## Background
An appliance maker that moulds and assembles its own floor-care products wants a robot vacuum cleaner that finds its way with a laser scanner. It is for homes with hard floors, rugs, pets and low furniture, where nobody wants to carry a vacuum cleaner round every day. The maker runs moulding, press and assembly lines. Its suppliers cover machining, casting, forging, sintering, extrusion, rubber, foam, textiles, electronics, motors and batteries.

## Goals
- Suction of 2.2 kPa and a rated input of 35 W.
- 90 minutes on a charge at normal suction on a hard floor.
- Room for 0.4 litre of dust, or 0.15 kg.
- Sweeps at least 30 mm beyond its own body, along walls and into corners.
- Drives at 0.25 m/s or more. The drive still reaches the floor when a sill lifts the body by 20 mm.
- Notices a touch of 5 N anywhere on its front half, and does not drive off stairs.
- The owner empties it, cleans the filter and clears hair from the main cleaning head without tools.

## Constraints
- 60,000 a year.
- Passes under furniture with 115 mm of clearance, and turns on the spot in a gap of 400 mm. Loose bristles do not count.
- At most 3 kg.
- Withstands 50 N pressed on its highest point, 20 N against the nose 22 mm above the floor, and a knock of 100 N from the front.
- Uses the maker's 14.6 V battery system and its existing dock. The dock gives 19 V at 0.6 A through two sprung contacts, 74 mm apart, that touch the underside near the front. It guides the robot in by infrared.
- The laser is Class 1 to IEC 60825-1.
- Indoor use, in fine dust, hair and fluff.

**Design reasoning**

## Turning inside its own outline
A round body with both drive wheels on its diameter turns without sweeping new ground. I make it 340 mm across, or 346 over a soft strip on the nose. A D-shaped body of the same width reaches corners better, but its front corners stand 240 mm from the turning centre, so it needs 480 mm and fails the 400 mm gap. The corners go to two side brushes instead. Their axes stand 144 mm from the centre and their bristles reach 69 mm, which is 43 mm beyond the body on the diagonal.

The loads are 26.5 N of weight (2.7 kg), 1.5 N of dust, 50 N on top, 100 N on the nose, and a stalled wheel.

## Dust behind, weight in front
The bin fills the rear and slides out backwards. The battery stands front left and the blower front right. I estimate the centre of mass at 16 mm ahead of the axle. With 0.15 kg of dust 100 mm behind the axle it moves to (2.7 × 16 − 0.15 × 100) / 2.85 = 10 mm ahead, so the robot still leans on its front caster.

A blower inside the bin would shorten the ducts. It is about 74 mm across and 34 high with its motor, or 0.15 litre. The tub holds about 0.5 litre, less some 0.06 for the filter that hangs into it. The remaining 0.44 would fall to 0.29, so the blower stays in the body.

## Sinking the scanner
The scanner's hub reaches down to z 60.5. Standing on the deck, whose top is at z 80, it would bring the robot to 124.5 mm. I hang the scanner through the deck and hollow out the bin's lid beneath it, which gives 105 mm. The beam leaves at z 90 through an open band 13 mm high. Three posts about 5 mm thick carry the cap, and each hides about 8 degrees of view.

A belt turns the head at 300 rpm from a motor at 1,800 rpm. Two coils carry power to the head and an infrared diode brings the data down, so there are no slip rings to wear. The head's supply can be switched off if it stops turning.

## Wheels that follow the floor
Cruising takes 0.15 N m per wheel and a stall 0.6 N m. Three stages of 12 to 33 teeth give 21 : 1. With 5 % lost in each stage, a stall would then ask 34 mN m of a 370-size motor that gives 25. Four stages give 57 : 1 and ask 13 mN m. At cruising load the motor gives about 85 rpm, or 0.31 m/s on a 70 mm wheel.

The last gear sees 0.6 / 0.0132 = 45 N at its teeth. So the last two stages are 5 mm wide and the first two only 2.2. The cluster gears are acetal on steel pins. The axle runs in two ball bearings.

The gear case is also the swing arm. It pivots 68 mm from the axle and swings 23 degrees, which lets the wheel drop 27 mm. A spring presses the tyre down with 8 N at the top, less than the wheel's 11.5 N share of the weight, so the body rides on a firm stop.

## A brush that floats without leaking
A 40 mm roller with rubber blades and bristles runs in a frame that can rise about 5 mm. Its motor and two gear stages ride on the frame. At 7.5 : 1 and 0.05 N m the roller turns at about 1,100 rpm.

The air must cross from this moving frame to the chassis. A sliding joint with 0.5 mm of play round the 90 × 13 mm throat would leak through 100 mm², 9 % of the throat. A soft TPE bellows closes it. The price is stiffness: I estimate 3 N at half float and 9 N at full float.

Each side brush has three stages, 49 : 1. At 0.03 N m it turns at about 140 rpm.

## Air from floor to grille
Air runs from the roller through the bellows, the tub, foam and a pleated filter to the blower, then through a box with two layers of foam in its mouth to the right grille. A 50 mm impeller at 22,000 rpm has a tip speed of 58 m/s. With 1.2 × 58² = 4.0 kPa available, 2.2 kPa needs a pressure coefficient of 0.55, which is plausible for a shrouded wheel. It takes 9 mN m, or 21 W, from a 28 W motor. The motor sits on an aluminium plate that is also the volute's floor, so the air stream cools it.

## Feeling a touch
One bumper covers the front half. It slides back 4 mm, or rocks 1.4 degrees when hit on a corner. Two springs push it out with 2.1 N together and with 3.0 N at half stroke, where the switches trip. Low ribs on the top shell then take the knock. Four infrared sensors watch for edges.

## Energy and wiring
Normal cleaning draws 1.5 A, or 22 W: 33 Wh in 90 minutes. Cells of 2,200 mAh would give 32 Wh, so I take four of 2,600 mAh, 38 Wh.

The main board lies across the front under the keys. Keyed plugs stand along its edges, and those for the blower, side brushes and scanner motor have a spare pole, so that no neighbour's plug fits them. The looms to wheels and roller have slack loops. The scanner's are 200 mm long, so they can be plugged in with the top held above its seat.

## Shapes for 60,000 a year
This volume pays for steel moulds. Housings are ABS with walls of about 2 mm and 0.6 degrees of draft. Hidden windows lean 3 degrees so that the mould halves form the hooks without slides; slides are kept mainly for visible edges, the grille and cross holes. Gear cases are PC-ABS; the bin's tub and lid and the windows are PC. The panel's metallic paint would block Wi-Fi, so the front segment of the top is a separate piece of dark PC.

Axles are cold headed, charging plates stamped, and flat foams and felts die cut. Motors, bearings, switches, optics, pack and screws are bought.

## Building and opening it
Wheel modules, brush module, blower, scanner and bin are built aside. The wheel modules go into the chassis from below, the other drives from above. Then follow the board, the top with its scanner, the bumper, the battery and the bin. The roller's guard snaps off by a tab, and the roller tilts out of its square drive.

## Check against the brief
The model below does not yet have the two sensors that I ask for under stairs. They must be in before I release it.
- **Height, gap, mass:** met, at 105 mm of 115, 346 mm of 400 and 2.7 kg of 3.
- **Dust:** missed. There is free room of about 0.44 litre below and around the filter. Only about 0.34 litre of it lies below the filter's face, which more dust would clog, so the tub needs 3 mm more depth there.
- **Suction:** to be tested.
- **Rated input and run time:** 38 Wh / 22 W gives 104 minutes, but the 22 W is an estimate, to be measured. The rated 35 W is strong suction, which the pack holds for 65 minutes. It gives less than 2.2 kPa: the blower's 28 W would leave 7 W, and the other drives take 9 W at their shafts. Full suction on carpet misses the rating: it draws 3.7 × 14.6 = 54 W, for about 40 minutes. Question to the buyer: may the 35 W apply to hard floors only? If not, the processor must throttle the blower on carpet from 28 W to 28 − (54 − 35) = 9 W. Pressure goes with the power to the 2/3, so that leaves 2.2 × (9 / 28)^(2/3) = 1.0 kPa there and misses the 2.2 kPa.
- **Sweep and speed:** corners met, 43 mm; walls missed. There the bristles reach 104 + 69 = 173 mm from the midline, 3 mm beyond the body, so they must be 27 mm longer or sit further out. Speed met, about 0.3 m/s against 0.25.
- **Sill:** reach met, 27 mm. The spring gives only about 4 N per tyre at 20 mm and 3 N at the bottom, but cruising takes 0.15 / 0.035 = 4.3 N of thrust. So the spring must keep more force as the arm drops, and grip is to be tested. The arm reaches its drop switch only after about 24 mm, so a sill of 20 mm does not stop the drive.
- **Touch of 5 N:** 3 N plus the switch levers at the nose; nose and flanks are to be tested.
- **Stairs:** missed in reverse; going forward, to be tested. All four sensors look down ahead of the wheels, so in reverse only a dropping wheel gives warning. On a stair that can be too late, so two more sensors must look down behind the wheels; their place beside the bin and their sockets on the board have to be worked out.
- **50 N on top:** the posts see about 1 MPa. The press acts 67 mm behind the axle, however, so the robot tips back onto its tail (50 × 67 against 26.5 × 16 N mm). Bin and chassis must be checked for that, or get a rear skid. The cap's roof may also sag by 2 mm. In a robot 103 mm high the head's screws would have 0.7 mm of room, and the roof could rub on them while pressed. So the roof stands 2 mm higher, at 105 mm, still under 115. That gives 0.7 + 2 = 2.7 mm of room; to be tested.
- **20 N and 100 N on the nose:** one rib alone sees 100 / (0.9 × 9) = 12 MPa above the window, where draft thins it to 0.9 mm, little for ABS; the shell behind them is to be tested.
- **Cleaning without tools:** met for bin, filter and roller. Each side brush is held by a screw.
- **Dock:** plates at 74 mm and two receivers suit it; homing and the pack's fit in the maker's system are to be tested.
- **Laser Class 1:** a still beam fails, with 3 mW against about 0.56 at 780 nm. The cut-off for a stopped head and the dose from a turning one have to be worked out, then tested.
- **Fine dust and hair:** felt guards only the brush drives; to be tested.

design.py (build123d, millimetres) builds the pieces and their assembly, and ends with product, the parts list, where each made piece names the folder of its shop programs. Its other words: bodies: what moves as one, the first standing still; joins: how the copies of a body hold; joints: a tree, each at 0 in the pose drawn; stops: copies that meet at the end of a range; couples: gears, screws, belts and cables; followers: pushed along until they touch; rolls: how it runs on the floor; springs: their two ends; cables: drawn only; order: each copy with the way it comes from, and how far; show: about six seconds of the product at work; along: threaded on before the wire is fixed; slings: cloth or cord fast to two bodies; bends: pressed aside as the other moves; limbs: a latch, tab or flap that bends as part of its piece; yearly: how many are made in a year; spec: the ratings, loads, sizes and flows of such a product; drives: what moves each axis; tools: tool points with their payload. Part 1 of 4:

FILE: design.py
"""Robot vacuum cleaner with a laser scanner, 340 x 105."""
import math

from build123d import *


def polar(r, angle, about=(0, 0)):
    return about[0] + r * math.cos(math.radians(angle)), about[1] + r * math.sin(math.radians(angle))


def pair(*points):
    """Each point on the left, then on the right."""
    return [(x, side * y) for x, y in points for side in (1, -1)]


# Moulding and screws
WALL, DRAFT, BOND = 2, 0.6, 0.12  # BOND: play of a glued bearing seat
SHUT_OFF = 3  # lean of hidden windows and notches, in which the halves of a mould shut on each other
COVE, ROUND = WALL / 2, 1.5 * WALL  # inside and outside of the corner between two walls
BOSS, PILOT, CLEAR = 6.4, 2.3, 3.2  # for ST2.9 screws
SMALL_BOSS, SMALL_PILOT, PC_PILOT, SMALL_CLEAR = 5, 1.75, 1.9, 2.5  # for ST2.2 screws
CSK_HEAD = 5.5  # ISO 7050 ST2.9
KNURL = 0.09  # what a knurl adds to a pin or shaft, as the mean over its ridges

# Coil springs: outside diameter, wire
WHEEL_COIL, BUMPER_COIL, LATCH_COIL = (8, 0.8), (6, 0.4), (5, 0.5)

# Outside
BODY_R, HEIGHT = 170, 105
SKIRT_Z, RIM_Z, RIM_R = 19, 84.5, 154
DECK_Z = 77.5  # underside of the deck
PANEL_R, PANEL_Z, CHORD_X = 147, 82, 97
PANEL_PEGS, PEG_SLOT, PEG_FLOAT = pair((-100, 90), (0, 70), (60, 110)), 3.4, 0.6
WINDOW_PEGS = pair((118, 40))
REAR_END, BUMPER_END = -7, 3.5
FRONT_R, LEDGE_Z = 163, 81.9  # the shell behind the bumper
GRILLE_ANGLE, GRILLE_X, GRILLE_Z, GRILLE_PITCH, GRILLE_SLOT, GRILLE_SLOTS = 114.5, (-104.5, -32.5), 30.5, 4.3, 2, 5
RESET_Y, RESET_Z, SEAM_ANGLE = -2.8, 55, 98.5
KEY_X, KEY_LONG, KEY_WIDE, KEY_REACH, KEY_TRAVEL = 98, 38, 20, 9, 0.25
KEY_FOOT, KEY_LEG_Y, KEY_STOP, RETAINER_Z, RETAINER_SCREWS = DECK_Z - 1.9, 6.3, 0.8, 71, pair((KEY_X, 16))
TURRET = (-67, 0)
CAP_R, CAP_Z, FOOT_R, FOOT_Z, CAP_POST_R = 39.5, 96.5, 42.8, 83.5, 37
CAP_POST_ANGLES = range(0, 360, 120)

# Bumper. A knock on the nose slides it back; one on a corner or flank rocks it about the far front post and works the near switch alone.
BUMPER_Z, BUMPER_TRAVEL, BUMPER_ROCK, FLANGE_R = 16.5, 4, 1.4, 149.5
PANE_X, PANE_Z0, PANE_Z1, PANE_LAP = 16, 33, 65, 2
STRIP_R, STRIP_Z0, STRIP_Z1, STRIP_ANGLE = 173, 22, 32, 84
BUMPER_POST_R, BUMPER_POST_ANGLES, BUMPER_POST_D, BUMPER_PLAY, BUMPER_STOPS_Y, FLANK_STOP_ANGLE = (156, 157), (27, 80), 8.4, 0.7, (36, 90), 69
BUMPER_POSTS = pair(*map(polar, BUMPER_POST_R, BUMPER_POST_ANGLES))
ROCK_SLIDE = BUMPER_POSTS[0][1] * math.radians(BUMPER_ROCK)  # how far the nose goes back as it rocks
BUMPER_SPRING_Y, BUMPER_SPRING_Z, BUMPER_PAD_X, BUMPER_SPRING_L, BUMPER_PEG = 22, 22, 161.2, 12, 6

# Chassis
FLOOR_Z, FLOOR_TOP, FLOOR_R, COVER_Z, COVER_R = 12, 14.5, 156, 10, 154
JOINT_Z = 62  # where the posts from below meet the bosses from above
SHELL_SCREWS = pair((-62, 129), (-14, 155), (126, 88))
FLOOR_RIBS = [  # from, to, top
    ((14, -50), (14, -19), 22), ((14, 3), (14, 50), 22), ((14, 14), (43, 14), 26), ((14, 36), (43, 38), 20), ((14, -36), (22, -36), 20), ((16, -84), (31, -84), 36), ((38, -52), (46, -78), 18.5),
    ((87, 11), (110, 11), 30), ((100, -18), (111, -11), 30), ((100, -18), (85, 3.5), 26), ((100, -18), (92.5, -66), 26), ((87, 66), (92.5, 66), 26), ((73.5, -78.5), (92.5, -66), 26), ((-62, 129), (-39, 120), 32),
    *[((ax, side * ay), (bx, side * by), top) for side in (1, -1) for ax, ay, bx, by, top in ((-62, 129, -62, 119.5, 45), (-14, 155, -14, 146, 45), (126, 88, 127, 77, 26))],
]
DECK_PILLAR, BOARD_REST = (32, 14), (KEY_X + 1, -5)
BAY_X, BAY_Y, BAY_TIP, BAY_TOP, HOLD_DOWN_X = -53, 118.5, 129, 75, -94
BAY_LEDGE = [(-92, 107), (BAY_X, 107), (BAY_X, 133), (-121, 133), (-105, 114.2), (-97.5, 113.5)]
RAILS = [(109, -59, -87, 4.5), (115.5, -80, -101, 3.5), (123.5, -103, -110, 0.8)]  # y, front, rear, ramp; they reach behind the bin's centre of mass
BRUSH_OPENING = [(-48.5, -85), (-32, -85), (-32, -99, 5), (-8, -99, 5), (-8, -85), (8.5, -85), (8.5, 79), (14, 79), (14, 100), (-45.5, 100), (-45.5, 83), (-48.5, 83)]  # with a finger's room at the guard's tab
BATTERY_BAY, BATTERY_TOP, BATTERY_WINDOW = (44, 86, 4, 76.5), 51.5, (46.5, 83, 20, 68)
BATTERY_AT, BATTERY_SIZE = (65, 40), (37, 69, 37)  # four 18650 cells, two by two
PACK_SOCKET, PACK_POLES, PACK_PIN, PACK_PIN_Z, PACK_REACH, PACK_HOLE = (74, 17), (3.96, 0, -3.96), 1.14, 3.6, 19, 1.7  # JST VH, under the main board
DOOR_SCREWS, COVER_SCREWS = [(37.5, 38), (92.5, 38)], pair((22, 36), (104, 42))
CASTER, CASTER_WELL_R, CASTER_ROOF, CASTER_TRAIL, CASTER_D, CASTER_WIDE, CASTER_HUB_PROUD = (130, 0), 21.5, 30, 7, 20, 14, 0.8
CASTER_PIN, STEM_D, STEM_LONG, STEM_HEAD, STEM_GROOVE = 2.5, 4, 22, (7, 1.5), (3.2, 19.7, 20.35)  # groove for DIN 6799 3.2
CLIFF_AT, CLIFF_Z, CLIFF_SCREW, CLIFF_POCKET = [(139, 42, 90), (139, -42, -90), (81.5, 120, 90), (81.5, -120, -90)], 19.3, 10.5, (12, 7.5)
CONTACT_AT, CONTACT_WIDE, CONTACT_LONG, CONTACT_T, CONTACT_TAB, CONTACT_HIGH = pair((120, 37)), 14, 18, 0.4, 5, 11
CONTACT_BEND, CONTACT_EYE = 0.4, 2
SPEAKER, SPEAKER_D = (25, -8), 28
RECEIVER_AT, WALL_SENSOR, BIN_SENSOR = pair((144, 6)), (44, -147), (-50.2, 92)
RECEIVER_SIZE, WALL_SENSOR_SIZE, BIN_SENSOR_SIZE = (7, 12, 4), (14, 8, 4.5), (12, 10, 3)  # wide, high, thick
RECEIVER_Z, WALL_SENSOR_Z, BIN_SENSOR_Z = CASTER_ROOF + WALL, 40, 47.5
ENCODER_NECK = (6, 12.4, 15.3)  # half width, from, to: for a cable tie
ENCODER_SIDE = [(7, -12), (12, -7), (12, 7), (7, 12), ENCODER_NECK[:2], ENCODER_NECK[::2], (7.5, 15.8), (7.5, 16.8)]
ENCODER_OUTLINE = ENCODER_SIDE + [(-x, y) for x, y in ENCODER_SIDE[::-1]]
ENCODER_BORE, ENCODER_PADS_Y, TAB_HOLE, CLIFF_PADS_X = 5, 8.5, 2.2, -9
CLIFF_OUTLINE = [(-10.8, -5), (14, -5), (14, 5), (-10.8, 5)]
BOARD_Z, BOARD_T, SMALL_BOARD_T = 64, 1.6, 1
BOARD_OUTLINE = [(62, -90), (112, -90), (119.5, -82.5), (131.5, -82.5), (131.5, 82.5), (119.5, 82.5), (112, 90), (62, 90)]
BOARD_SCREWS = [(98, 11), *pair((126, 15), (68, 84))]
BUMP_SWITCHES = pair((BUMPER_POSTS[0][0] - 12.6, BUMPER_POSTS[0][1] - 14))  # their levers lie against the front posts and trip at half the stroke
REAR_ROW, FRONT_ROW, SIDE_ROW, PLUG_REACH, PLUG_Z = 67.2, 126.3, 84.8, 6.9, 2.8
SOCKETS = {  # x, y, the way it faces, poles; blower, side brushes and scanner motor have a spare pole, so that no neighbour's plug fits
    "left wheel": (REAR_ROW, 70, 180, 6), "bin sensor": (REAR_ROW, 54, 180, 4), "roller": (REAR_ROW, 42, 180, 2), "scanner motor": (REAR_ROW, 31, 180, 3),
    "speaker": (REAR_ROW, 3, 180, 2), "scanner": (REAR_ROW, -9, 180, 4), "blower": (REAR_ROW, -24, 180, 5), "reset": (REAR_ROW, -55, 180, 2), "right wheel": (REAR_ROW, -70, 180, 6),
    "left brush": (117, 77.3, 90, 3), "left front cliff": (FRONT_ROW, 42, 0, 4), "left receiver": (FRONT_ROW, 28, 0, 4), "dock": (FRONT_ROW, 0, 0, 2),
    "right receiver": (FRONT_ROW, -28, 0, 4), "right front cliff": (FRONT_ROW, -42, 0, 4), "right brush": (119, -77.3, -90, 3),
    "left drop": (78, SIDE_ROW, 90, 2), "left cliff": (104, SIDE_ROW, 90, 4), "right drop": (78, -SIDE_ROW, -90, 2), "wall sensor": (90, -SIDE_ROW, -90, 4), "right cliff": (104, -SIDE_ROW, -90, 4),
}
SWITCH_HOLES, SWITCH_PITCH, SWITCH_T, SWITCH_HINGE, SWITCH_SWING = 6.5, 5.08, 5.8, (-5.4, 5.3), 10.5
BUMP_LEVER, BUMP_SWING, BUMP_PINS, BUMP_HOLE = 23, 11.5, -3.6, 1.2

# Gears: (module, teeth)
SHIFT, BACKLASH, GEAR_WIDE, GEAR_STEP, GEAR_PIN, END_PLAY = 0.3, 0.12, 3, 3.4, 2, 0.15
FINE_PINION, FINE_WHEEL, COARSE_PINION, COARSE_WHEEL, SIDE_WHEEL = (0.5, 12), (0.5, 33), (0.8, 12), (0.8, 33), (0.5, 44)
ROLLER_PINION, ROLLER_WHEEL, ROLLER_GEAR = (0.8, 13), (0.8, 42), (0.8, 28)


def centres(pinion, wheel):
    return pinion[0] * (pinion[1] + wheel[1]) / 2


# Wheel modules. In the arm's own frame the axle is the origin, x points to the motor and z outward.
WHEEL_D, WHEEL_WIDE, HUB_D, TREAD_BLOCKS, TREAD_DEEP = 70, 16, 62, 24, 2
AXLE_Z, ARM_Y, ARM_PIVOT, ARM_SWING = WHEEL_D / 2, 121.5, (66, 20), 23
PIVOT = (ARM_PIVOT[0], ARM_PIVOT[1] - AXLE_Z)
HINGE_Z0, HINGE_Z1, LUG_WIDE, ARM_PIN, ARM_BORE = -16, 9, 4, 4, 4.1
ARM_PINS = [centres(COARSE_PINION, COARSE_WHEEL) + k * centres(FINE_PINION, FINE_WHEEL) for k in range(3)]
ARM_MOTOR = ARM_PINS[-1] + centres(FINE_PINION, FINE_WHEEL)
FAST_WIDE, SLOW_WIDE, GEAR_GAP = 2.2, 5, 0.4  # faces of the first two stages and of the third
ARM_GEAR_Z = [WALL + GEAR_GAP + k * (FAST_WIDE + GEAR_GAP) for k in (2, 1, 0)]
FAST_HIGH, SLOW_HIGH = FAST_WIDE + GEAR_GAP + SLOW_WIDE, 2 * SLOW_WIDE + GEAR_GAP
ARM_OUTLINE = [(0, 0, 14.6), (52, -7.5, 4.6), (52, 7.5, 4.6)]
ARM_SCREWS, CASE_DEEP, OUTPUT_Z, OUTPUT_WIDE = [(-18.5, 0), (40, 12), (40, -12)], 18.4, 13, 5
AXLE_D, AXLE_END_D, AXLE_HEX, AXLE_HEAD, AXLE_SHOULDER = 6.006, 5, 9, 3.5, 12
HUB_Z = -1 - WHEEL_WIDE
SPRING_EYE, SPRING_HOOK_X = (56, 32), -10
WHEEL_SPRING_X = SPRING_HOOK_X - 5
WHEEL_SPRING_L = SPRING_EYE[0] - WHEEL_SPRING_X
SPRING_Y = ARM_Y + CASE_DEEP + WALL / 2
WELL_TOP = AXLE_Z + ARM_OUTLINE[0][2] + WALL
ARCH_Y, HOOK_HALF = 102.5, 1.4
WELL_PLAN = [(-24, 110), (32, 110), (32, 79), (73, 79), (73, 137), (61.5, 145), (-24, 145)]
LOOM_SLOT = (33.5, 61.5, 81.5, 92)
ARCH = [(-38, 0), (-37.5, 46), (-18, 72), (18, 72), (37.5, 46), (38, 0)]
PLATE_SCREWS, PLATE_STOP_X = [(25.5, 94), (81, 84), (81, 102)], 45.7
DROP_SWITCH = (29.2, 130.8)
ENCODER_Z, MOTOR_TABS = -32, 8

# Side brushes
SIDE_AT, SIDE_HEADING = (100, 104), 73
SIDE_PITCH = centres(FINE_PINION, SIDE_WHEEL)
SIDE_Z, SIDE_GEAR_Z, SIDE_LID_Z = 16.4, 19.4, 30
SIDE_OUTLINE = [(0, 0, 12.2), (3 * SIDE_PITCH, 0, 12.2)]
SIDE_MOUNTS, SIDE_LID_SCREWS = pair((34, 18)), pair((SIDE_PITCH / 2, 13))
SIDE_SQUARE, SIDE_JOURNAL = 4.6, 7.15
TUFT_REACH, TUFT_ROOT, TUFT_ANGLES, TUFT_Z = 69, 27, (-101, 19, 139), 6.8

# Roller and its floating frame
ROLLER_X, ROLLER_D, ROLLER_HALF, CORE_HALF, CORE_AF, CORE_BORE, CORE_SLOT_R = -20, 40, 78, 75, 22, 12, 8
ROLLER_Z, ROLLER_SQUARE, BRISTLE_R = ROLLER_D / 2, 6, 20.5  # the floor bends the bristles by 0.5
TUNNEL_R, TUNNEL_WALL, FRAME_HALF, FRAME_Z, LIP_TOP = 21, 1.8, 81.5, 8, 11.8
FRAME_PIVOT, FRAME_PIN, FRAME_ARM_Y, FRAME_FLOAT, CLAMP_SCREW = (32, 19), 3, (57, 61), 5.7, (38, 52)
THROAT_X, THROAT_HALF, THROAT_Z, CUFF, SEAL_HIGH = -45, 45, (23, 36), 2, 5.3
FOLD_AT, FOLD_CREST, BELLOWS_T = 2.3, 5, 1  # a crest's distance from its cuff and from the throat; the wall, taken square to the throat
PORT_X, PORT_HALF, PORT_SCREW, PORT_EAR, PORT_EAR_Z = -61.5, 53.5, (-51.2, 57.5), 2.7, 34
DRIVE_MOUNT_FEET = (FRAME_Z, 16.6), (28, 33.5)  # heights of foot and knee
HOOKS, HOOK_WIDE, CATCH_Z = [(1, 36), (1, -36), (-1, 62), (-1, -62)], 12, 18  # (front or rear, y)
DRIVE_TILT, DRIVE_DEEP, ROLLER_GEAR_Z = 25, 14.5, (6.5, 10.5)
DRIVE_PIN = centres(COARSE_PINION, ROLLER_GEAR)
DRIVE_MOTOR = DRIVE_PIN + centres(ROLLER_PINION, ROLLER_WHEEL)
DRIVE_OUTLINE = [(0, 0, 12.6), (DRIVE_PIN, -0.1, 18.3), (DRIVE_MOTOR, 0, 11.8), (DRIVE_PIN, 0.1, 18.3)]
DRIVE_SCREWS = [(-16.3, 0), (22, -21), (34, 16.5)]
DRIVE_MOUNT_R, DRIVE_MOUNT_ANGLES = 25.4, (0, 58)

# Blower and ducts
FAN, IMPELLER_D, FAN_INLET, BLADES = (60, -35), 50, 26, 9
VOLUTE_Z, PLATE_Z, IMPELLER_Z, SHROUD_Z = 31, 48, 35.6, 44.4
TONGUE_R, TONGUE_T, VOLUTE_R, OUTLET_X, PLATE_SPRUE = 27, 2.5, 38, 22, (16, -46)
FAN_SCREWS = [polar(9, a) for a in (90, 210, 330)]
MOTOR_PLATE_T, MOTOR_PLATE_R, MOTOR_PLATE_EARS = 1.5, 25, [polar(41, -60), polar(37, 60), polar(33, 180)]
BUSH_D, BUSH_LONG = 5, 7
FAN_MOTOR_LONG, ANVIL_HOLE = 13.2, 6
FAN_MOUNTS, MOUNT_T, MOUNT_SEAT, SPIGOT = [(14, 14), (16, -84), (100, -18)], 3, 2.6, 5.8  # rubber washers, free and squeezed
MOUNT_FOOT, MOUNT_TOP = PLATE_Z - MOUNT_SEAT, PLATE_Z + WALL + MOUNT_SEAT
DUCT_WALL, SUCTION_TOP, EXHAUST_TOP, MOUTH_X, MOUTH_HALF, MOUTH_Z = 1.6, 59.6, 74, -50.5, 33, (50, 56)
SUCTION_PLAN = [(MOUTH_X, -37), (-10, -38, 30), (58, -52, 30), (78, -52, 16), (78, -18, 16), (56, -18, 20), (-26, 12, 15), (-45, 37, 5), (MOUTH_X, 37)]
EXHAUST_PLAN = [(44, -75, 3), (44, -55.5, 3), (-12, -55.5, 30), (-49.8, -84, 20), (-49.8, -148, 3), (-39, -148, 3), (-39, -96, 5), (-8, -75, 15)]
BOX_PLAN = [(-28, -89), (-28, -83), (-49.6, -83), (-49.6, -113), (-55.3, -123), (-55.3, -135.8), (-67, -135.8), (-84, -122.8), (-92.5, -122.8), polar(200, -127), (-28, -200), (-28, -125.5), (-40.4, -125.5), (-40.4, -97)]
BOX_R, FOAM_R, FOAM_LAYER, RESET_R = 166.3, (159.5, 167.6), 12, 157
FOAM_Z = PLATE_Z - 2 * FOAM_LAYER

# Scanner
SCAN_FLOOR, SCAN_R, SCAN_HUB_Z, SCAN_BEARING_Z = 68, 35.3, 60.5, 63.5
SCAN_MOTOR, SCAN_EARS = polar(60, 30), [(24, -42), (58, 5), (30, 48)]
SCAN_BOARD_SCREWS = [(27, -16), (27, 12)]
BELT_Z, BELT_D, ROTOR_PITCH_R, PULLEY_PITCH_R = 74.3, 1.5, 30, 5
ROTOR_DECK, HOOD_Z, HOOD_TOP, BEAM_Z = 80, 76, 98.5, 90
HOOD_SCREWS, LASER_Y, LENS_Y, LENS_TOE = [(-21, 0), (-3, 22), (-3, -22)], 12, -11, 8
DIODE_D, DIODE_SEAT_Z, DIODE_LEGS = 3, 65, 1.27

# Bin, as it sits in its bay
BIN_OUT, BIN_AWAY, BIN_X, BIN_Y, BIN_WING = 115, 40, -54.3, 117.5, (-101.5, 128.2)
BIN_Z, BIN_SEAM, BIN_TOP, SEAM_GAP = 20, 47, 74.3, 1.4
TUB_TOP, LID_Z = BIN_SEAM - SEAM_GAP / 2, BIN_SEAM + SEAM_GAP / 2
HOLLOW_X, HOLLOW_HALF, HOLLOW_Z, HOLLOW_SLOPE = -112, 47, 58, 37
OUTLET_BARS, INLET_Z, FLAP_FREE = (-24.6, -8.2, 8.2, 24.6), (24, 35), 14
INLET_X = BIN_X + PORT_X - MOUTH_X  # set back for the throat's bellows
HINGE_X, HINGE_PIN, KNUCKLES, KNUCKLE_D, LID_SWING = -53.5, 2, (57, 62, 72, 77), 5, 90
LATCH_HALF, LATCH_TRAVEL, LATCH_SPRING_X, LATCH_SPRING_Z, POCKET_X = 14.7, 4, -163, (38, 59), -153
FILTER_X, FILTER_SIZE, FILTER_Z = -106, (51, 137), (38.5, 53.5)
FILTER_SEAT, FILTER_BEAD, FILTER_ENDS, FILTER_COVE = 41.4, 0.9, 3.2, 0.5
DIVIDER_SCREWS, CATCH_MAGNETS, BIN_MAGNET, MAGNET_SEAT = pair((-64, 80), (-148, 42)), pair((-159.5, 8.7)), (-61.5, 92), 6.12


# Features. A drafted feature has its stated size at z0 and narrows toward z1.
def cut(*solids):
    add(list(solids), mode=Mode.SUBTRACT)


def both(*solids):
    """The solids on the left, and their mirror images on the right."""
    return [*solids, *(solid.mirror(Plane.XZ) for solid in solids)]


def drafted(sketch, z0, z1, angle=DRAFT):
    solid = Solid.extrude(Pos(0, 0, z0) * sketch.faces()[0], (0, 0, z1 - z0))
    if not angle:
        return solid
    return solid.draft([f for f in solid.faces() if abs(f.normal_at().Z) < 0.5], Plane((0, 0, z0), z_dir=(0, 0, z1 - z0)), angle)


def plan(points, grow=0):
    """A sketch through points (x, y) or (x, y, corner radius), offset outward by grow."""
    with BuildSketch() as sketch:
        Polygon(*[p[:2] for p in points], align=None)
        for x, y, radius in (p for p in points if len(p) == 3 and p[2]):
            fillet(sketch.vertices().sort_by_distance((x, y, 0))[0], radius)
        if grow:
            offset(amount=grow, kind=Kind.INTERSECTION)
    return sketch.sketch


def hull(circles, grow=0):
    """A sketch wrapped round circles (x, y, r) that are listed anticlockwise."""
    rings = [((x, y), r + grow) for x, y, r in circles]
    steps = list(zip(rings, rings[1:] + rings[:1]))
    normals = [math.degrees(math.atan2(b[1] - a[1], b[0] - a[0]) - math.acos((ra - rb) / math.dist(a, b))) for (a, ra), (b, rb) in steps]
    with BuildSketch() as sketch:
        with BuildLine():
            for k, ((a, ra), (b, rb)) in enumerate(steps):
                CenterArc(a, ra, normals[k - 1], (normals[k] - normals[k - 1]) % 360)
                Line(polar(ra, normals[k], a), polar(rb, normals[k], b))
        make_face()
    return sketch.sketch


def prism(points, z0, z1, angle=DRAFT, grow=0):
    return drafted(plan(points, grow), z0, z1, angle)


def block(x0, x1, y0, y1, z0, z1, r=0, angle=DRAFT):
    return prism([(x0, y0, r), (x1, y0, r), (x1, y1, r), (x0, y1, r)], z0, z1, angle)


def box(x0, x1, y0, y1, z0, z1, r=0):
    return block(x0, x1, y0, y1, z0, z1, r, 0)


def rib(a, b, z0, z1, thick=1.5):
    heading = math.degrees(math.atan2(b[1] - a[1], b[0] - a[0]))
    return Location((*a, 0), (0, 0, heading)) * block(0, math.dist(a, b), -thick / 2, thick / 2, z0, z1)


def post(at, d, z0, z1, angle=DRAFT):
    base, high = Plane((*at, z0), x_dir=(1, 0, 0), z_dir=(0, 0, z1 - z0)), abs(z1 - z0)
    return Solid.make_cone(d / 2, d / 2 - high * math.tan(math.radians(angle)), high, base) if angle else Solid.make_cylinder(d / 2, high, base)


def disc(at, d, z0, z1):
    return post(at, d, z0, z1, 0)


def rod(a, b, d):
    return Solid.make_cylinder(d / 2, math.dist(a, b), Plane(a, z_dir=Vector(b) - Vector(a)))


def turned(profile, at=(0, 0), sweep=360):
    """A profile (r, z) revolved about an upright axis, evenly to both sides of +x."""
    solid = Solid.revolve(Plane.XZ * plan(profile).faces()[0], sweep, Axis.Z)
    return Location((*at, 0), (0, 0, -sweep / 2)) * solid


def along_y(profile, y0, y1):
    """A profile (x, z) drawn through from y0 to y1."""
    return Solid.extrude(Plane.XZ.offset(-y0) * plan(profile).faces()[0], (0, y1 - y0, 0))


def web(profile, y0, y1, z, angle=0.65):
    """As along_y, with draft on both cheeks above and below the level z."""
    lean = 35 * math.tan(math.radians(angle))
    cheeks = along_x([(y0, z), (y0 + lean, z - 35), (y1 - lean, z - 35), (y1, z), (y1 - lean, z + 35), (y0 + lean, z + 35)], -200, 200)
    return (along_y(profile, y0 - 1, y1 + 1) & cheeks).solid()


def along_x(profile, x0, x1):
    """A profile (y, z) drawn through from x0 to x1."""
    return Solid.extrude(Plane.YZ.offset(x0) * plan(profile).faces()[0], (x1 - x0, 0, 0))


def rect(a0, a1, b0, b1, r=0):
    return [(a0, b0, r), (a1, b0, r), (a1, b1, r), (a0, b1, r)]


def hexagon(across):
    return [polar(across / math.sqrt(3), a) for a in range(30, 390, 60)]


def bore(at, d, z0, z1, lead=0.3):
    """A straight seat whose mouth at z0 has a lead-in chamfer."""
    way = math.copysign(lead, z1 - z0)
    return turned([(0, z0), (d / 2 + lead, z0), (d / 2, z0 + way), (d / 2, z1), (0, z1)], at)


def seat(at, d, z0, z1):
    """A moulded seat, drafted 1 : 100, that has its size 2.5 above its floor and a lead-in at z0."""
    way, floor = math.copysign(0.3, z1 - z0), d / 2 - 0.025
    mouth = floor + abs(z1 - z0) / 100
    return turned([(0, z0), (mouth + 0.3, z0), (mouth, z0 + way), (floor, z1), (0, z1)], at)


def pilot(at, d, z0, z1):
    """A cored hole for a thread-forming screw, with a lead-in at z0."""
    way = math.copysign(0.3, z1 - z0)
    return turned([(0, z0), (d / 2 + 0.3, z0), (d / 2, z0 + way), (d / 2 - abs(z1 - z0) / 100, z1), (0, z1)], at)


def creases(solid, rim, hollow):
    """Its hollow or its proud sharp edges, without those at the level of its rim."""
    found = ShapeList()
    for edge in solid.edges():
        middle = edge @ 0.5
        normals = [face.normal_at(middle) for face in solid.faces() if edge in face.edges()]
        step = normals[0] - normals[-1]
        if abs(middle.Z - rim) > 0.01 and step.length > 0.1 and solid.is_inside(middle + step * 0.05) == hollow:
            found.append(edge)
    return found


def blended(shape, rim, proud, hollow=0):
    """Rounds the hollow edges of a block or room, then the proud ones; its rim stays sharp."""
    solid = shape.solid()
    if hollow:
        solid = solid.fillet(hollow, creases(solid, rim, True))
    return solid.fillet(proud, creases(solid, rim, False)) if proud else solid


def coved(solid, z):
    """A block that stands on the level z, with a cove round its foot."""
    on_floor = blended(solid + box(-200, 200, -200, 200, z - 1, z), z - 1, 0, COVE)
    return (on_floor & box(-200, 200, -200, 200, z, HEIGHT)).solid()


def countersink(at):
    return turned([(0, COVER_Z), (CSK_HEAD / 2, COVER_Z), (CLEAR / 2, COVER_Z + (CSK_HEAD - CLEAR) / 2), (CLEAR / 2, FLOOR_Z), (0, FLOOR_Z)], at)


def teeth(gear):
    """Involute teeth, 20 degrees, with round roots. A pinion has a tooth toward -x, a wheel a gap toward +x."""
    module, count = gear
    shift, first = (SHIFT, 180) if count < 17 else (-SHIFT, 180 / count)
    pitch = module * count / 2
    base, tip, root = pitch * math.cos(math.radians(20)), pitch + module * (1 + shift), pitch - module * (1.25 - shift)

    def involute(r):
        pressure = math.acos(min(base / r, 1))
        return math.tan(pressure) - pressure

    def half(r):
        return math.degrees((math.pi / 2 + 2 * shift * math.tan(math.radians(20)) - BACKLASH) / count + involute(pitch) - involute(r))

    foot = root + module / 4
    flank = (foot, (foot + tip) / 2, tip)
    with BuildLine() as tooth:
        ThreePointArc(*[polar(r, -half(r)) for r in flank])
        Line(polar(tip, -half(tip)), polar(tip, half(tip)))
        ThreePointArc(*[polar(r, half(r)) for r in flank[::-1]])
        ThreePointArc(polar(foot, half(foot)), polar(root, 180 / count), polar(foot, 360 / count - half(foot)))
    return Face(Wire([edge.rotate(Axis.Z, first + k * 360 / count) for k in range(count) for edge in tooth.edges()]))


O, Z_UP = (0, 0), (0, 0, 1)


# Top shell, panel, keys and turret cap
def shell_rooms():
    """The inside of the top shell and the notches in its lower edge."""
    rear = turned([(0, 10), (BODY_R - 2.4, 10), (BODY_R - 3.1, RIM_Z - 2.3, 4), (RIM_R + 0.4, RIM_Z - 2), (PANEL_R + 2.5, 80.6), (PANEL_R + 2.3, DECK_Z), (0, DECK_Z)])
    front = turned([(0, 10), (FRONT_R - 1.9, 10), (FRONT_R - 2.65, LEDGE_Z - WALL, 1), (PANEL_R + 2.4, LEDGE_Z - WALL), (PANEL_R + 2.3, DECK_Z), (0, DECK_Z)])
    bay = along_x([(-BAY_TIP - 0.3, 10), (BAY_TIP + 0.3, 10), (BAY_TIP - 0.4, BAY_TOP, 3), (0.4 - BAY_TIP, BAY_TOP, 3)], -200, -100)
    x, y = WALL_SENSOR
    notches = [*both(block(157, 166, BUMPER_SPRING_Y - 5.7, BUMPER_SPRING_Y + 5.7, 34, 10, angle=-SHUT_OFF)), block(157, 166, -10, 10, 50, 10, angle=-SHUT_OFF), block(x - 14, x + 8.5, y - 16, y, 54, 10, angle=-SHUT_OFF)]
    notches += both(Pos(0, 0.8) * drafted(flank_notch(-0.75), LEDGE_Z + 0.5, 10, -SHUT_OFF))
    return [(rear & block(-200, REAR_END - WALL, -200, 200, 10, 90)).solid(), front, bay, *notches]


def grille_slots(side):
    slots = [box(*GRILLE_X, side * 130, side * BODY_R, z - GRILLE_SLOT / 2, z + GRILLE_SLOT / 2) for z in (GRILLE_Z + k * GRILLE_PITCH for k in range(GRILLE_SLOTS))]
    x, y = polar(BODY_R, -GRILLE_ANGLE)
    return slots if side > 0 else [*slots, rod((x, y + 6, RESET_Z), (x, y - 2, RESET_Z), 1.8)]


def key_oval(grow):
    r = KEY_WIDE / 2
    return hull([(KEY_X - KEY_LONG / 2 + r, 0, r), (KEY_X + KEY_LONG / 2 - r, 0, r)], grow)


def guide_slot(d, play=0):
    """For the left front post, of diameter d. The front end stops it; the inner side stands off, so that only the far post takes a side load."""
    (x, y), r = BUMPER_POSTS[0], (d + play) / 2
    return hull([(x - BUMPER_TRAVEL, y - 1, r), (x - play / 2, y - 1, r), (x - play / 2, y, r), (x - BUMPER_TRAVEL, y, r)])


def flank_notch(grow=0):
    """The room in which the left rear post floats."""
    (x, y), r, rock = BUMPER_POSTS[2], BUMPER_POST_D / 2 + 0.5, math.radians(BUMPER_ROCK)
    back, ahead, aside = x - ROCK_SLIDE - y * rock, x - ROCK_SLIDE + y * rock, (BUMPER_POSTS[0][0] - x) * rock
    return hull([(back, y - aside, r), (x, y, r), (ahead, y + aside, r), (ahead, y + 8, r), (back, y + 8, r)], grow)


def peg_slot(at):
    """It points at the turret, whose foot centres the panel, so the pegs go in however the two mouldings shrink."""
    heading = math.degrees(math.atan2(at[1] - TURRET[1], at[0] - TURRET[0]))
    return drafted(hull([(*polar(way * PEG_FLOAT, heading, at), PEG_SLOT / 2) for way in (-1, 1)]), DECK_Z, PANEL_Z - WALL, 0)


def make_top_shell():
    deck = PANEL_Z - WALL
    scanner = [(TURRET[0] + x, y) for x, y in SCAN_EARS]
    with BuildPart() as shell:
        add(turned([(0, SKIRT_Z), (BODY_R, SKIRT_Z), (BODY_R - 0.65, RIM_Z - 0.3, 6), (RIM_R, RIM_Z), (PANEL_R + 0.5, PANEL_Z), (PANEL_R + 0.3, deck), (0, deck)]))
        add(block(-200, REAR_END, -200, 200, SKIRT_Z, 90), mode=Mode.INTERSECT)
        add(turned([(0, SKIRT_Z), (FRONT_R, SKIRT_Z), (FRONT_R - 0.65, LEDGE_Z, 3), (PANEL_R + 0.55, LEDGE_Z), (PANEL_R + 0.35, deck), (0, deck)]))
        add(turned([(0, deck), (FOOT_R, deck), (FOOT_R - 0.2, FOOT_Z, 0.8), (0, FOOT_Z)], TURRET))
        add(both(*[(block(90, BODY_R, y - 1, y + 1, SKIRT_Z, 74) & (Pos(-BUMPER_TRAVEL, 0) * bumper_room())).solid() for y in BUMPER_STOPS_Y]))  # ribs that take the bumper's knock
        add(both(Rot(0, 0, FLANK_STOP_ANGLE) * block(FRONT_R - 1, FRONT_R + 1, -1.5, 1.5, SKIRT_Z, 74)))  # and one on its flank
        cut(*shell_rooms())
        cut(post(TURRET, 2 * (FOOT_R - WALL), DECK_Z, FOOT_Z - WALL), disc(TURRET, 67, DECK_Z, FOOT_Z))
        add([post(p, 7, z, JOINT_Z) for p, z in zip(SHELL_SCREWS, (DECK_Z, DECK_Z, 82.6, 82.6, 81, 81))] + [post(p, BOSS, DECK_Z, SCAN_FLOOR + WALL) for p in scanner])
        add([rib((x, -95), (x, 95), DECK_Z, DECK_Z - 3) for x in (10, 32, 55)] + both(rib((-45, 95), (55, 95), DECK_Z, DECK_Z - 3), rib((10, 32), (55, 32), DECK_Z, DECK_Z - 3)))
        add(both(along_y([(HOLD_DOWN_X, DECK_Z), (HOLD_DOWN_X + 12, BIN_TOP + 0.3), (BAY_X - 4.2, BIN_TOP + 0.3), (BAY_X - 4, DECK_Z)], 99, 100.5)))  # ribs that hold the bin down on its rails
        add([post(p, 9, DECK_Z, BOARD_Z + BOARD_T + 0.15) for p in BOARD_SCREWS[1:3]] + both(rib((-15, 110), (15, 110), DECK_Z, ARCH[2][1] + WALL + 0.15)))  # a load on the deck goes into the board's pillars and the wheel arches
        add([post(p, SMALL_BOSS + 0.2, DECK_Z, RETAINER_Z + 1.5) for p in RETAINER_SCREWS])
        add(both(post((DROP_SWITCH[0] + 2, DROP_SWITCH[1] + 3), 3.4, DECK_Z, WELL_TOP + WALL + SWITCH_T + 0.1)))  # they keep the drop switches on their pegs
        cut(*[post(p, 6.2, BOARD_Z, DECK_Z) for p in BOARD_SCREWS[1:3]], *[pilot(p, SMALL_PILOT, RETAINER_Z + 1.5, DECK_Z + 0.8) for p in RETAINER_SCREWS])
        cut(*[pilot(p, PILOT, JOINT_Z, DECK_Z) for p in SHELL_SCREWS], *[pilot(p, PILOT, SCAN_FLOOR + WALL, DECK_Z + 0.6) for p in scanner])
        cut(*[disc(polar(CAP_POST_R, a, TURRET), SMALL_CLEAR, deck, FOOT_Z) for a in CAP_POST_ANGLES], *map(peg_slot, PANEL_PEGS), *[disc(p, 3.2, DECK_Z, deck) for p in WINDOW_PEGS])
        cut(drafted(key_oval(0.25), DECK_Z, deck, 0), *both(drafted(guide_slot(6.4), LEDGE_Z - WALL - 1, LEDGE_Z, 0)))
        cut(*grille_slots(-1))
        cut(*grille_slots(1))
        cut(*both(rod((*polar(BODY_R - 0.2, SEAM_ANGLE), 35), (*polar(BODY_R - 0.6, SEAM_ANGLE), 74), 0.8)))
    return shell.part


def top_sheet(x0, x1, pegs):
    with BuildPart() as sheet:
        add(turned([(0, PANEL_Z - WALL), (PANEL_R, PANEL_Z - WALL), (PANEL_R - 0.05, PANEL_Z - 0.7), (PANEL_R - 4, PANEL_Z, 20), (0, PANEL_Z)]))
        add(box(x0, x1, -150, 150, DECK_Z, RIM_Z), mode=Mode.INTERSECT)
        cut(disc(TURRET, 2 * FOOT_R + 0.4, DECK_Z, RIM_Z), drafted(key_oval(0.25), DECK_Z, RIM_Z, 0))
        add([post(p, 3, PANEL_Z - WALL, DECK_Z, 2) for p in pegs])
    return sheet.part


def make_top_panel():
    return top_sheet(-150, CHORD_X - 0.05, PANEL_PEGS)


def make_front_window():
    """Dark PC that lets the Wi-Fi signal through, which the metallic paint would stop."""
    return top_sheet(CHORD_X + 0.05, 150, WINDOW_PEGS)


def make_key():
    """Dark PC that the status light shines through. It stands on its switch, with 0.4 of headroom under the deck; two legs stop it on the board, well after the click."""
    top, foot, half = PANEL_Z + 0.3, KEY_FOOT, KEY_WIDE / 2
    cap = [(0.15, -half), (KEY_LONG / 2, -half, half - 0.1), (KEY_LONG / 2, half, half - 0.1), (0.15, half)]
    with BuildPart() as key:
        add(prism(cap, foot, top))
        fillet(key.faces().sort_by(Axis.Z)[-1].edges(), 0.4)
        add(box(0.15, KEY_LONG / 2 + 1.5, -half - 1.5, half + 1.5, foot, foot + 1.5, 2))  # flange
        cut(blended(prism(cap, foot, top - 1.6, grow=-1.4), foot, 0.7))
        add(post((KEY_REACH, 0), 3, top - 1.6, BOARD_Z + BOARD_T + 7))  # plunger
        add([post(p, 2.6, top - 1.6, BOARD_Z + BOARD_T + KEY_STOP) for p in pair((KEY_REACH, KEY_LEG_Y))])
    return key.part


def make_key_retainer():
    """Its rim keeps both keys in the top shell while that is off the chassis."""
    long, wide, rim = KEY_LONG / 2 - 0.5, KEY_WIDE / 2 - 1, KEY_FOOT - KEY_STOP - 0.3
    with BuildPart() as retainer:
        add([block(KEY_X - long - 1.6, KEY_X + long + 1.6, -wide - 1.6, wide + 1.6, RETAINER_Z, rim, 3), drafted(hull([(*p, 3.5) for p in RETAINER_SCREWS]), RETAINER_Z, RETAINER_Z + 1.5, 0)])
        cut(block(KEY_X - long, KEY_X + long, -wide, wide, rim, RETAINER_Z, 1.5), *[disc(p, SMALL_CLEAR, RETAINER_Z, rim) for p in RETAINER_SCREWS])
    return retainer.part


def make_turret_cap():
    with BuildPart() as cap:
        add(turned([(0, HEIGHT), (CAP_R, HEIGHT, 1), (CAP_R + 1, CAP_Z + 1.2), (CAP_R + 1, CAP_Z), (CAP_R - 1, CAP_Z), (CAP_R - 1.7, HEIGHT - WALL, COVE), (0, HEIGHT - WALL)]))
        add([Rot(0, 0, a) * post((CAP_POST_R, 0), 5.2, HEIGHT - WALL, FOOT_Z) for a in CAP_POST_ANGLES])  # slim, as they stand in the beam
        cut(*[Rot(0, 0, a) * pilot((CAP_POST_R, 0), SMALL_PILOT, FOOT_Z, FOOT_Z + 9) for a in CAP_POST_ANGLES])
    return cap.part


# Bumper
def bumper_r(z):
    return BODY_R - (z - BUMPER_Z) / 100


def pane_opening(gap=0):
    return along_y([(PANE_X + gap, 0), (200, 0), (200, PANE_Z1), (PANE_X + 0.6 + gap, PANE_Z1, 6 + gap)], -200, 200)


def bumper_extent():
    """All that lies ahead of the bumper's two ends."""
    return prism([(BUMPER_END, -200), (200, -200), (200, 200), (BUMPER_END, 200), (BUMPER_END, 165), (9, 149), (9, -149), (BUMPER_END, -165)], BUMPER_Z, 90)


def bumper_room():
    return turned([(0, 0), (bumper_r(0) - 2.1, 0), (bumper_r(RIM_Z) - 2.1, LEDGE_Z + 0.3, 3.8), (0, LEDGE_Z + 0.3)])


def pane_lap(z0, z1, deep, play=0):
    """The inner half of the wall, where the window laps over the bumper's two parts."""
    lap = turned([(bumper_r(z0) - deep, z0), (bumper_r(z0) - 0.9, z0), (bumper_r(z1) - 0.9, z1), (bumper_r(z1) - deep, z1)], sweep=180)
    return (lap & box(PANE_X + 8 - play, 180, -180, 180, 0, 90)).solid()


def make_bumper():
    under = LEDGE_Z + 0.3
    with BuildPart() as bumper:
        add(turned([(FLANGE_R, BUMPER_Z), (BODY_R, BUMPER_Z), (bumper_r(RIM_Z), RIM_Z - 0.3, 6), (RIM_R, RIM_Z), (FLANGE_R, under + 0.9)], sweep=180))
        add(bumper_extent(), mode=Mode.INTERSECT)
        cut(bumper_room(), pane_opening())
        add([pane_lap(PANE_Z1 - PANE_LAP, PANE_Z1, 2.1), *[post(p, 5.6, under, JOINT_Z) for p in BUMPER_POSTS]])
        cut(*[pilot(p, SMALL_PILOT, JOINT_Z, under - 4) for p in BUMPER_POSTS])
    return bumper.part


def make_bumper_window():
    with BuildPart() as pane:
        add(turned([(bumper_r(PANE_Z0) - 2.1, PANE_Z0), (bumper_r(PANE_Z0), PANE_Z0), (bumper_r(PANE_Z1), PANE_Z1), (bumper_r(PANE_Z1) - 2.1, PANE_Z1)], sweep=180))
        add(pane_opening(0.15), mode=Mode.INTERSECT)
        cut(pane_lap(PANE_Z0, PANE_Z0 + PANE_LAP, 3, 0.5), pane_lap(PANE_Z1 - PANE_LAP, PANE_Z1, 3, 0.5))
    return pane.part


def bumper_feet(grow=0):
    """They spread from the front posts into the lip."""
    angle = BUMPER_POST_ANGLES[0]
    foot = hull([(*BUMPER_POSTS[0], 6.5), (*polar(159.4, angle - 7), 0.8), (*polar(158, angle), 5), (*polar(159.4, angle + 7), 0.8)], grow)
    return both(drafted(foot, COVER_Z - 0.3 - grow, FLOOR_Z - 0.3 + grow, 0))


def make_lower_bumper():
    low, high = COVER_Z - 0.3, FLOOR_Z - 0.3
    x, y, z = BUMPER_PAD_X, BUMPER_SPRING_Y, BUMPER_SPRING_Z
    with BuildPart() as lower:
        add(turned([(158.5, low), (160.6, low), (BODY_R, BUMPER_Z - 1.2), (BODY_R, BUMPER_Z), (bumper_r(PANE_Z0), PANE_Z0), (bumper_r(PANE_Z0) - 1.7, PANE_Z0), (BODY_R - 2.15, BUMPER_Z - 0.3, COVE), (159.8, high), (158.5, high)], sweep=180))
        add(pane_opening(0.15), mode=Mode.INTERSECT)
        rear_foot = drafted(hull([(*BUMPER_POSTS[2], 5.5), (*polar(156.5, BUMPER_POST_ANGLES[1] - 5), 4)]), low, high, 0)
        add([pane_lap(PANE_Z0, PANE_Z0 + PANE_LAP, 1.7), *bumper_feet(), *both(rear_foot), *[post(p, BUMPER_POST_D, high, JOINT_Z) for p in BUMPER_POSTS]])
        cut(*[post(p, 5.8, low, JOINT_Z - WALL) for p in BUMPER_POSTS], *[disc(p, SMALL_CLEAR, low, JOINT_Z) for p in BUMPER_POSTS])
        in_wall = turned([(0, low + 1), (160.4, low + 1), (BODY_R - 1, BUMPER_Z - 0.7), (BODY_R - 1, PANE_Z0), (0, PANE_Z0)])
        ramp = web([(x, high), (BODY_R, high), (BODY_R, PANE_Z0 - 0.5), (x + 5.5, PANE_Z0 - 0.5), (x + 0.15, z + 3.5)], y - 0.9, y + 0.9, high)
        add(both(*[(s & in_wall).solid() for s in (block(x - 1.5, x + 1.8, y - 4.7, y + 4.7, high, z + 3.5), ramp)]))  # spring cradles; the ramps press the springs in as this part goes on
        cut(*both(along_x([(y - 3.3, z + 5), (y - 3.1, z - 3.1, 3), (y + 3.1, z - 3.1, 3), (y + 3.3, z + 5)], x - 3, x)))
    return lower.part


def make_soft_strip():
    with BuildPart() as strip:
        add(turned([(bumper_r(STRIP_Z0), STRIP_Z0), (STRIP_R, STRIP_Z0, 1), (STRIP_R - 0.1, STRIP_Z1, 1), (bumper_r(STRIP_Z1), STRIP_Z1)], sweep=2 * STRIP_ANGLE))
    return strip.part


# Chassis and its covers
def bay_plan(grow=0):
    left = [(BAY_X, BAY_Y, 11), (BIN_WING[0] + 0.5, BAY_Y), (BIN_WING[0] - 19.5, BAY_Y + 21.4), (-180, BAY_Y + 21.4)]
    return plan(left + [(x, -y, *r) for x, y, *r in left[::-1]], grow)


def wheel_well(z, grow=0):
    """The room of the left wheel module, from the level z up; with grow, its walls."""
    arch = Solid.extrude(Plane.XZ.offset(-90) * plan(ARCH, grow).faces()[0], (0, 45, 0)) & block(-45, 45, ARCH_Y - grow, ARM_Y + 0.5 + grow, z, 80)
    return (blended(arch, z, COVE + grow) + blended(prism(WELL_PLAN, z, WELL_TOP + grow, grow=grow), z, COVE + grow, COVE)).solid()


def side_place(side):
    return Location((SIDE_AT[0], side * SIDE_AT[1], 0), (0, 0, -side * SIDE_HEADING))


def side_mounts():
    return [tuple((side_place(side) * Pos(*p)).position)[:2] for side in (1, -1) for p in SIDE_MOUNTS]


def cliff_places():
    return [Location((x, y, 0), (0, 0, turn)) for x, y, turn in CLIFF_AT]


def hook_wedge(x0, x1):
    """The width of the left spring hook and of the window under it."""
    return block(x0, x1, SPRING_Y - HOOK_HALF, SPRING_Y + HOOK_HALF, AXLE_Z + SPRING_EYE[1] + 3.5, WELL_TOP - 1, angle=-SHUT_OFF)


def chassis_windows():
    """Openings under the hooks and pegs that overhang the floor."""
    back, y, z = BUMPER_PAD_X - BUMPER_SPRING_L, BUMPER_SPRING_Y, AXLE_Z + SPRING_EYE[1]
    under_hook = hook_wedge(SPRING_HOOK_X - 6.5, SPRING_HOOK_X - 4) & box(-200, 200, 0, 200, 0, z + 1)
    return both(block(back, back + BUMPER_PEG, y - 1.5, y + 1.5, BUMPER_SPRING_Z - 1.5, FLOOR_Z - 1, angle=-SHUT_OFF), under_hook.solid())


def sensor_seats():
    """Place and size of both dock receivers, the wall sensor and the bin sensor, and the level that each one's socket stands on."""
    receivers = [(Pos(*p, RECEIVER_Z), RECEIVER_SIZE, RECEIVER_Z) for p in RECEIVER_AT]
    return [*receivers, (Location((*WALL_SENSOR, WALL_SENSOR_Z), (0, 0, -90)), WALL_SENSOR_SIZE, FLOOR_TOP), (Pos(*BIN_SENSOR, BIN_SENSOR_Z), BIN_SENSOR_SIZE, FLOOR_TOP)]


def floor_slots():
    """For the speaker's sound and the tabs of the charging plates."""
    tabs = [(x, y + s * (CONTACT_LONG / 2 + 0.6), CONTACT_TAB / 2 + 0.2, 0.6) for x, y in CONTACT_AT for s in (1, -1)]
    sound = [(SPEAKER[0], SPEAKER[1] + dy, 7.5, 1) for dy in (-8, -4, 0, 4, 8)]
    return [box(x - long, x + long, y - wide, y + wide, 0, FLOOR_TOP) for x, y, long, wide in tabs + sound]

def make_chassis():
    roof, caster_top, eye_z = WELL_TOP + WALL, CASTER_ROOF + WALL, AXLE_Z + SPRING_EYE[1]
    x0, x1, y0, y1 = BATTERY_BAY
    back, (long, wide) = BUMPER_PAD_X - BUMPER_SPRING_L, CLIFF_POCKET
    pillars = [(BOARD_SCREWS[0], FLOOR_Z, BOARD_Z), *[(p, CASTER_ROOF, BOARD_Z) for p in BOARD_SCREWS[1:3]]]
    props = [(DECK_PILLAR, DECK_Z - 3.15), (BOARD_REST, BOARD_Z)]
    cover_screws = DOOR_SCREWS + pair(*PLATE_SCREWS) + COVER_SCREWS
    with BuildPart() as chassis:
        # dished floor and the bin's bay
        add(turned([(0, FLOOR_Z), (FLOOR_R, FLOOR_Z), (BODY_R - 2.8, 18.5), (BODY_R - 2.8, 21.2), (FLOOR_R - 0.5, FLOOR_TOP), (0, FLOOR_TOP)]))
        cut(box(REAR_END - WALL - 0.4, 180, -180, 180, 0, 30) - disc(O, 2 * FRONT_R - 1, 0, 30))
        inside = turned([(0, FLOOR_TOP - 1), (FLOOR_R, FLOOR_TOP - 1), (BODY_R - 2.9, 20), (BODY_R - 3.5, DECK_Z), (0, DECK_Z)])
        wall = (coved(drafted(bay_plan(2.8), FLOOR_TOP, DECK_Z - 0.3), FLOOR_TOP) & inside) - blended(drafted(bay_plan(0.05), FLOOR_TOP, DECK_Z, -DRAFT), DECK_Z, COVE, COVE)
        add(wall - [block(-60, -45, -half, half, z, 80, angle=-DRAFT) for half, z in ((PORT_HALF + 0.5, FLOOR_TOP + 1.5), (PORT_SCREW[1] + 4, PORT_EAR_Z), (KNUCKLES[3] + 2, 42))])
        cut(drafted(bay_plan(), 0, 30, 0) - both(prism(BAY_LEDGE, 0, BIN_Z - 0.1, 0)))
        for y, front, rear, ramp in RAILS:
            rail = web([(rear - ramp - 0.1, FLOOR_TOP), (front, FLOOR_TOP), (front - 0.2, BIN_Z - 0.1), (rear, BIN_Z - 0.1), (rear - ramp, BIN_Z - 0.1 - 0.6 * ramp)], y - 1, y + 1, FLOOR_TOP)
            add(both((rail & inside).solid()))
        add(both(block(BIN_X - 0.35, BAY_X + 1, 98, 100.5, FLOOR_TOP - 1, TUB_TOP + 1.5)))  # stops
        # wells of wheels, battery and caster
        add(both(coved(wheel_well(FLOOR_TOP, WALL), FLOOR_TOP)))
        add(coved(blended(block(x0 - WALL, x1 + WALL, y0 - WALL, y1 + WALL, FLOOR_TOP, BATTERY_TOP + WALL, 4), FLOOR_TOP, ROUND), FLOOR_TOP))
        add(block(x0 + 2, ARM_PIVOT[0] + 5, y1 - 2, y1 + 5, FLOOR_TOP, BATTERY_TOP + WALL))  # one roof over the battery and the left wheel
        add(coved(blended(post(CASTER, 2 * (CASTER_WELL_R + WALL), FLOOR_TOP, caster_top), FLOOR_TOP, 1.5), FLOOR_TOP))
        # ribs, posts and bosses
        add([rib(a, b, FLOOR_TOP, top) for a, b, top in FLOOR_RIBS])
        add([post(p, 10.4, FLOOR_TOP - 0.5, JOINT_Z) for p in SHELL_SCREWS] + [post(p, 8.4, z0 + WALL, z1) for p, z0, z1 in pillars] + [post(p, BOSS, roof, BOARD_Z) for p in BOARD_SCREWS[3:]])
        add([post(p, 7.4, FLOOR_TOP, top) for p, top in props] + [post(p, SMALL_BOSS + 0.4, FLOOR_TOP, PORT_EAR_Z) for p in pair(PORT_SCREW)])
        add([post(p, 10.4, FLOOR_TOP - 0.5, MOUNT_FOOT) for p in FAN_MOUNTS] + [post(p, SPIGOT, MOUNT_FOOT, MOUNT_TOP) for p in FAN_MOUNTS])  # the screws seat on the spigots, not on the rubber
        add([post(p, BOSS, FLOOR_TOP, 21.5) for p in cover_screws] + [post(p, BOSS, FLOOR_TOP, FRAME_PIVOT[1]) for p in pair(CLAMP_SCREW)] + [post(CASTER, 9, caster_top, 40)])
        add(both(block(FRAME_PIVOT[0] - 4.5, CLAMP_SCREW[0], FRAME_ARM_Y[0] - 3.3, FRAME_ARM_Y[0] - 0.3, FLOOR_TOP, FRAME_PIVOT[1])) + [post(p, BOSS, FLOOR_TOP, SIDE_LID_Z) for p in side_mounts()] + [post(p, 17, FLOOR_TOP, SIDE_Z) for p in pair(SIDE_AT)])
        # seats of springs, switches, sensors and speaker
        add(both(block(back - WALL, back, BUMPER_SPRING_Y - 4, BUMPER_SPRING_Y + 4, FLOOR_TOP, BUMPER_SPRING_Z + 5, angle=0), box(back, back + BUMPER_PEG, BUMPER_SPRING_Y - 1.5, BUMPER_SPRING_Y + 1.5, BUMPER_SPRING_Z - 1.5, BUMPER_SPRING_Z + 1.5)))
        hook = [(SPRING_HOOK_X - 4, roof), (SPRING_HOOK_X + 7, roof), (SPRING_HOOK_X, eye_z - 4), (SPRING_HOOK_X, eye_z + 3.5), (SPRING_HOOK_X - 6.5, eye_z + 3.5), (SPRING_HOOK_X - 6.5, eye_z + 1), (SPRING_HOOK_X - 4, eye_z + 1)]
        add(both((along_y(hook, 0, BODY_R) & hook_wedge(-30, 0)).solid(), *[disc((DROP_SWITCH[0], DROP_SWITCH[1] + s * SWITCH_HOLES / 2), 2.04, roof, roof + 5) for s in (1, -1)]))
        add([place * s for place in cliff_places() for s in (block(-long / 2 - 1.5, long / 2 + 1.5, -wide / 2 - 1.5, wide / 2 + 1.5, FLOOR_TOP, CLIFF_Z, 1.5), post((CLIFF_SCREW, 0), SMALL_BOSS + 1.4, FLOOR_TOP, CLIFF_Z))])
        add(post(SPEAKER, SPEAKER_D + 3.2, FLOOR_TOP, FLOOR_TOP + 4))
        for place, (across, _, thick), level in sensor_seats():  # each is pressed into a socket 3 deep
            foot, half = level - place.position.Z, across / 2
            add(place * block(-1.6, thick + 1.6, -half - 1.6, half + 1.6, foot, 3, 2.4))
            cut(place * box(0.02, thick - 0.02, 0.02 - half, half - 0.02, 0, 3), place * block(-0.3, thick + 0.3, -half - 0.3, half + 0.3, 3, 2.5, angle=30))
            if foot:
                cut(place * block(0.02, thick - 0.02, 1 - half, half - 1, 0, foot + 3))
        # rooms that open downward
        cut(*both(wheel_well(FLOOR_Z)), *[blended(room, FLOOR_Z, COVE) for room in (block(x0, x1, y0, y1, FLOOR_Z, BATTERY_TOP, 2), post(CASTER, 2 * CASTER_WELL_R, FLOOR_Z, CASTER_ROOF))])
        cut(*[post(p, 7, FLOOR_Z, JOINT_Z - WALL) for p in SHELL_SCREWS], *[post(p, 5, z0, z1 - 12) for p, z0, z1 in pillars], *[post(p, 7, FLOOR_Z, MOUNT_FOOT - 3.4) for p in FAN_MOUNTS], *[post(p, 4, FLOOR_Z, top - WALL) for p, top in props])
        cut(*[place * block(-long / 2, long / 2, -wide / 2, wide / 2, CLIFF_Z, FLOOR_Z - 1, 0.5) for place in cliff_places()], *chassis_windows())
        cut(*both(box(back + BUMPER_PEG, BODY_R, BUMPER_SPRING_Y - 6, BUMPER_SPRING_Y + 6, 0, BUMPER_SPRING_Z - 2)))
        # openings
        cut(prism(BRUSH_OPENING, 0, FLOOR_TOP + 1, 0), *[bore(p, 12.2, SIDE_Z, 0) for p in pair(SIDE_AT)], *both(*[drafted(s, 0, 20, 0) for s in (guide_slot(BUMPER_POST_D, BUMPER_PLAY), flank_notch())]))
        cut(*both(box(DROP_SWITCH[0] + 5.4, 61, 130.5, 143.5, WELL_TOP - 1, roof), box(*LOOM_SLOT, WELL_TOP - 1, roof, 2)))
        cut(box(*BATTERY_WINDOW, BATTERY_TOP - 1, BATTERY_TOP + WALL, 3))  # two fingers reach the pack's plug through it
        cut(bore(SPEAKER, SPEAKER_D + 0.2, FLOOR_TOP + 4, FLOOR_TOP), disc(SPEAKER, SPEAKER_D - 4, FLOOR_TOP - 0.7, FLOOR_TOP), *floor_slots())
        cut(*both(rod((FRAME_PIVOT[0], FRAME_ARM_Y[0] - 4, FRAME_PIVOT[1]), (FRAME_PIVOT[0], FRAME_ARM_Y[0], FRAME_PIVOT[1]), 3.2)), bore(CASTER, STEM_D + 0.2, CASTER_ROOF, 40))
        # ribs that centre the battery both ways
        add([block(*ends, y - 0.8, y + 0.8, BATTERY_TOP, 22) for ends in ((x0 - 0.5, x0 + 2.3), (x1 - 2.3, x1 + 0.5)) for y in (30, 60)])
        near, far = (BATTERY_AT[1] + way * (BATTERY_SIZE[1] / 2 + 0.2) for way in (-1, 1))
        add([block(x - 0.8, x + 0.8, *ends, BATTERY_TOP, 22) for ends in ((y0 - 0.5, near), (far, y1 + 0.5)) for x in (57, 73)])
        # screw holes
        cut(*[pilot(p, SMALL_PILOT, PORT_EAR_Z, PORT_EAR_Z - 9) for p in pair(PORT_SCREW)], *[pilot(p, PILOT, MOUNT_TOP, MOUNT_TOP - 9.4) for p in FAN_MOUNTS])
        cut(*[disc(p, CLEAR, JOINT_Z - 3, JOINT_Z) for p in SHELL_SCREWS], *[pilot(p, PILOT, z1, z1 - 10) for p, _, z1 in pillars], *[pilot(p, PILOT, BOARD_Z, BOARD_Z - 10) for p in BOARD_SCREWS[3:]])
        cut(*[pilot(p, PILOT, FLOOR_Z, 20.2) for p in cover_screws], *[pilot(p, PILOT, FRAME_PIVOT[1], FLOOR_Z) for p in pair(CLAMP_SCREW)], *[pilot(p, PILOT, SIDE_LID_Z, SIDE_LID_Z - 9.5) for p in side_mounts()])
        cut(*[place * pilot((CLIFF_SCREW, 0), SMALL_PILOT, CLIFF_Z, CLIFF_Z - 6.2) for place in cliff_places()])
    return chassis.part


def door_plate(grow=0):
    x0, x1, y0, y1 = BATTERY_BAY
    return [prism(rect(x0 - 3, x1 + 3, y0 - 3, y1 + 0.8, 4), COVER_Z, FLOOR_Z, 0, grow), drafted(hull([(*p, 5.5) for p in DOOR_SCREWS], grow), COVER_Z, FLOOR_Z, 0)]
